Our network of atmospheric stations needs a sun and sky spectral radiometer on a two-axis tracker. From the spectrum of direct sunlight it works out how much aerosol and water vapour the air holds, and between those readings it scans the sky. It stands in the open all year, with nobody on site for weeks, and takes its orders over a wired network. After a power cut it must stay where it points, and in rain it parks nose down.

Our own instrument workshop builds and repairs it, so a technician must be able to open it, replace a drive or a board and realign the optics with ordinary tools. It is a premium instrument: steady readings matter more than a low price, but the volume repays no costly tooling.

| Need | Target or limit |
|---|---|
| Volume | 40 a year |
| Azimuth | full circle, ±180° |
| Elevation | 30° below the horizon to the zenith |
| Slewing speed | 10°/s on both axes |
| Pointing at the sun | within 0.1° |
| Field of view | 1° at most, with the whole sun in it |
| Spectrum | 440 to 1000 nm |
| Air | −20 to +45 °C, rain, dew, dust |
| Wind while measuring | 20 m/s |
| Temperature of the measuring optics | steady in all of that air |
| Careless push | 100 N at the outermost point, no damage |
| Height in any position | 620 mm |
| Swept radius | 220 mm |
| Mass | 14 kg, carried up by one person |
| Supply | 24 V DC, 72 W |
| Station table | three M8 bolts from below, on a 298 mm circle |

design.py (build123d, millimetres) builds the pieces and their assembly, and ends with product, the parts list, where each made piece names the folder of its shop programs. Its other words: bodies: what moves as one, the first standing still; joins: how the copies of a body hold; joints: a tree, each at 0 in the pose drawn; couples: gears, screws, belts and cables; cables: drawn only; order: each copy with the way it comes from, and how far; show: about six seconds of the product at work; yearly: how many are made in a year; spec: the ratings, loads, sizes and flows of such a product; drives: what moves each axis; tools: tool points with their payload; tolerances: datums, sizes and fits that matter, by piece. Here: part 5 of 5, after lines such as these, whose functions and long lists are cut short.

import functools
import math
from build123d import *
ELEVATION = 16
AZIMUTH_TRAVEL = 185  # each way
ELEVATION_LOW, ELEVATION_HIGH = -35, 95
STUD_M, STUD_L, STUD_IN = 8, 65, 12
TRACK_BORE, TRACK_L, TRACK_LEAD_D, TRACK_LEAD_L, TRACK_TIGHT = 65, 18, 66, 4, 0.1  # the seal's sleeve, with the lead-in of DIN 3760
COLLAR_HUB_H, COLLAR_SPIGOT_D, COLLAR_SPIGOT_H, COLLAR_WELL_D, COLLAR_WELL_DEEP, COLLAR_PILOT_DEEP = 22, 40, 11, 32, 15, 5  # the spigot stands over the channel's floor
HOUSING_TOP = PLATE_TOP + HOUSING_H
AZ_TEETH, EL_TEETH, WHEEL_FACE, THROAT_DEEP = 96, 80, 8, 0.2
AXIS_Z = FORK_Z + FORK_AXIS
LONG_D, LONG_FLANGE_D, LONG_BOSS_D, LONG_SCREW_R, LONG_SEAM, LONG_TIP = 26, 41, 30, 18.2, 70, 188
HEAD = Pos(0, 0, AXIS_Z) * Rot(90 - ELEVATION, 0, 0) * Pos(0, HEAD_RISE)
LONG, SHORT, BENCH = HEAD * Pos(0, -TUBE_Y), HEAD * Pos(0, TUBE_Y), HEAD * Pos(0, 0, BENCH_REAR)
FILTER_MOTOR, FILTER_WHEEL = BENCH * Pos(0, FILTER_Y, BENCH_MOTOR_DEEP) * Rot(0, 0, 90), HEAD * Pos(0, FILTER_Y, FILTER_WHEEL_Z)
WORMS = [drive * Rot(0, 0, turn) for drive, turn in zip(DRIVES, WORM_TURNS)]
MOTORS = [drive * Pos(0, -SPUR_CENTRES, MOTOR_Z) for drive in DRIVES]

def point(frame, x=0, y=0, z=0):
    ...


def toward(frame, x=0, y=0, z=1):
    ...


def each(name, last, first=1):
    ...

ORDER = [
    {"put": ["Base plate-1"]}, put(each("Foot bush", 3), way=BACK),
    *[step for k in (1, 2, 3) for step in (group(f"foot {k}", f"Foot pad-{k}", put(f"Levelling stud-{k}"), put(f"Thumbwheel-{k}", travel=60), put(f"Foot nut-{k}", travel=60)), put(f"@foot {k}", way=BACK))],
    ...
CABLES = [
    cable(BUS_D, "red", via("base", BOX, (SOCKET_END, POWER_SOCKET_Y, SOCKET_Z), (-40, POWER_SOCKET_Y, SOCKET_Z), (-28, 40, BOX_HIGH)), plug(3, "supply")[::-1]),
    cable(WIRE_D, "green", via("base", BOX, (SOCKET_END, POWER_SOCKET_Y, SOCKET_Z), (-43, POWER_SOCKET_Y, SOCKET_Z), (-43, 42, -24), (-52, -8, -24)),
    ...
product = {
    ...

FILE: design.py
    "joints": [
        {"name": "azimuth", "type": "hinge", "on": "base", "moves": "fork", "at": [0, 0, HOUSING_TOP], "axis": [0, 0, 1], "range": [-AZIMUTH_TRAVEL, AZIMUTH_TRAVEL]},
        {"name": "elevation", "type": "hinge", "on": "fork", "moves": "probe", "at": [0, 0, AXIS_Z], "axis": [-1, 0, 0], "range": [ELEVATION_LOW - ELEVATION, ELEVATION_HIGH - ELEVATION]},
        {"name": "filter wheel", "type": "hinge", "on": "probe", "moves": "filter wheel", "at": point(FILTER_MOTOR), "axis": toward(HEAD)},
        *[{"name": f"{axis} {shaft}", "type": "hinge", "on": body, "moves": f"{axis} {shaft}", "at": point(places[k]), "axis": toward(places[k])}
          for k, (axis, body) in enumerate((("azimuth", "base"), ("elevation", "fork"))) for shaft, places in (("worm", WORMS), ("rotor", MOTORS))],
    ],
    # the elevation's range is the controller's: the limit switches trip 2 degrees beyond it, and the pegs stand 5 beyond
    # each motor drives its worm, and the worm its axis; the trains are listed from the axis back
    "couples": [
        {"follows": "azimuth worm", "drive": "azimuth", "ratio": AZ_TEETH, "between": ["Azimuth worm-1", "Azimuth wheel-1"]},
        {"follows": "elevation worm", "drive": "elevation", "ratio": -EL_TEETH, "between": ["Elevation worm-1", "Elevation wheel-1"]},
        *[{"follows": f"{axis} rotor", "drive": f"{axis} worm", "ratio": -1, "between": [f"Motor spur gear-{k}", f"Worm spur gear-{k}"]} for k, axis in ((1, "azimuth"), (2, "elevation"))],
    ],
    # at full speed the motors give 0.21 N m (1.2 A) and 0.17 N m (1 A); the trains are 96 : 1 and 80 : 1, and pass a third of the power
    # on one tooth alone the wheels' flanks bear 210 MPa at the rated torques and 275 at the peaks; a 100 N hand on the long tube bends a tooth to 140 MPa
    "drives": [
        {"joint": "azimuth", "by": ["Stepper-1", "Stepper shaft-1"], "rated": 5, "peak": 8, "speed": 10},
        {"joint": "elevation", "by": ["Stepper-2", "Stepper shaft-2"], "rated": 3, "peak": 6, "speed": 10},
        {"joint": "filter wheel", "by": ["Filter stepper-1", "Filter stepper shaft-1"], "rated": 0.008, "peak": 0.016, "speed": 90},
    ],
    "tools": [{"on": "Long cap-1", "at": point(LONG, z=LONG_TIP), "payload_kg": 0}],
    "cables": CABLES,
    "order": ORDER,
    # the aluminium hub shrinks more than its steel sleeve, and stays tight in it down to -30 C
    "tolerances": {"Collar": {"features": [{"at": [(TRACK_BORE + TRACK_TIGHT) / 2, 0, -COLLAR_HUB_H / 2], "size": "h7"}]}},
    "show": [
        {"move": {"azimuth": -70, "elevation": 30}, "seconds": 1.5},
        {"move": {"azimuth": 120, "elevation": 45, "filter wheel": 90}, "seconds": 2},
        {"move": {"elevation": 74, "filter wheel": -270}, "seconds": 1},
        {"move": {"elevation": -16}, "seconds": 1},
        {"move": {"azimuth": 0, "elevation": 0, "filter wheel": 0}, "seconds": 1.5},
    ],
    "spec": {"grams": 11000, "volts": 24, "watts": 72, "hot": {"Heater-1": 60},
             "mates": [[pad, f"M{STUD_M}"] for pad in each("Foot pad", 3)]},
}
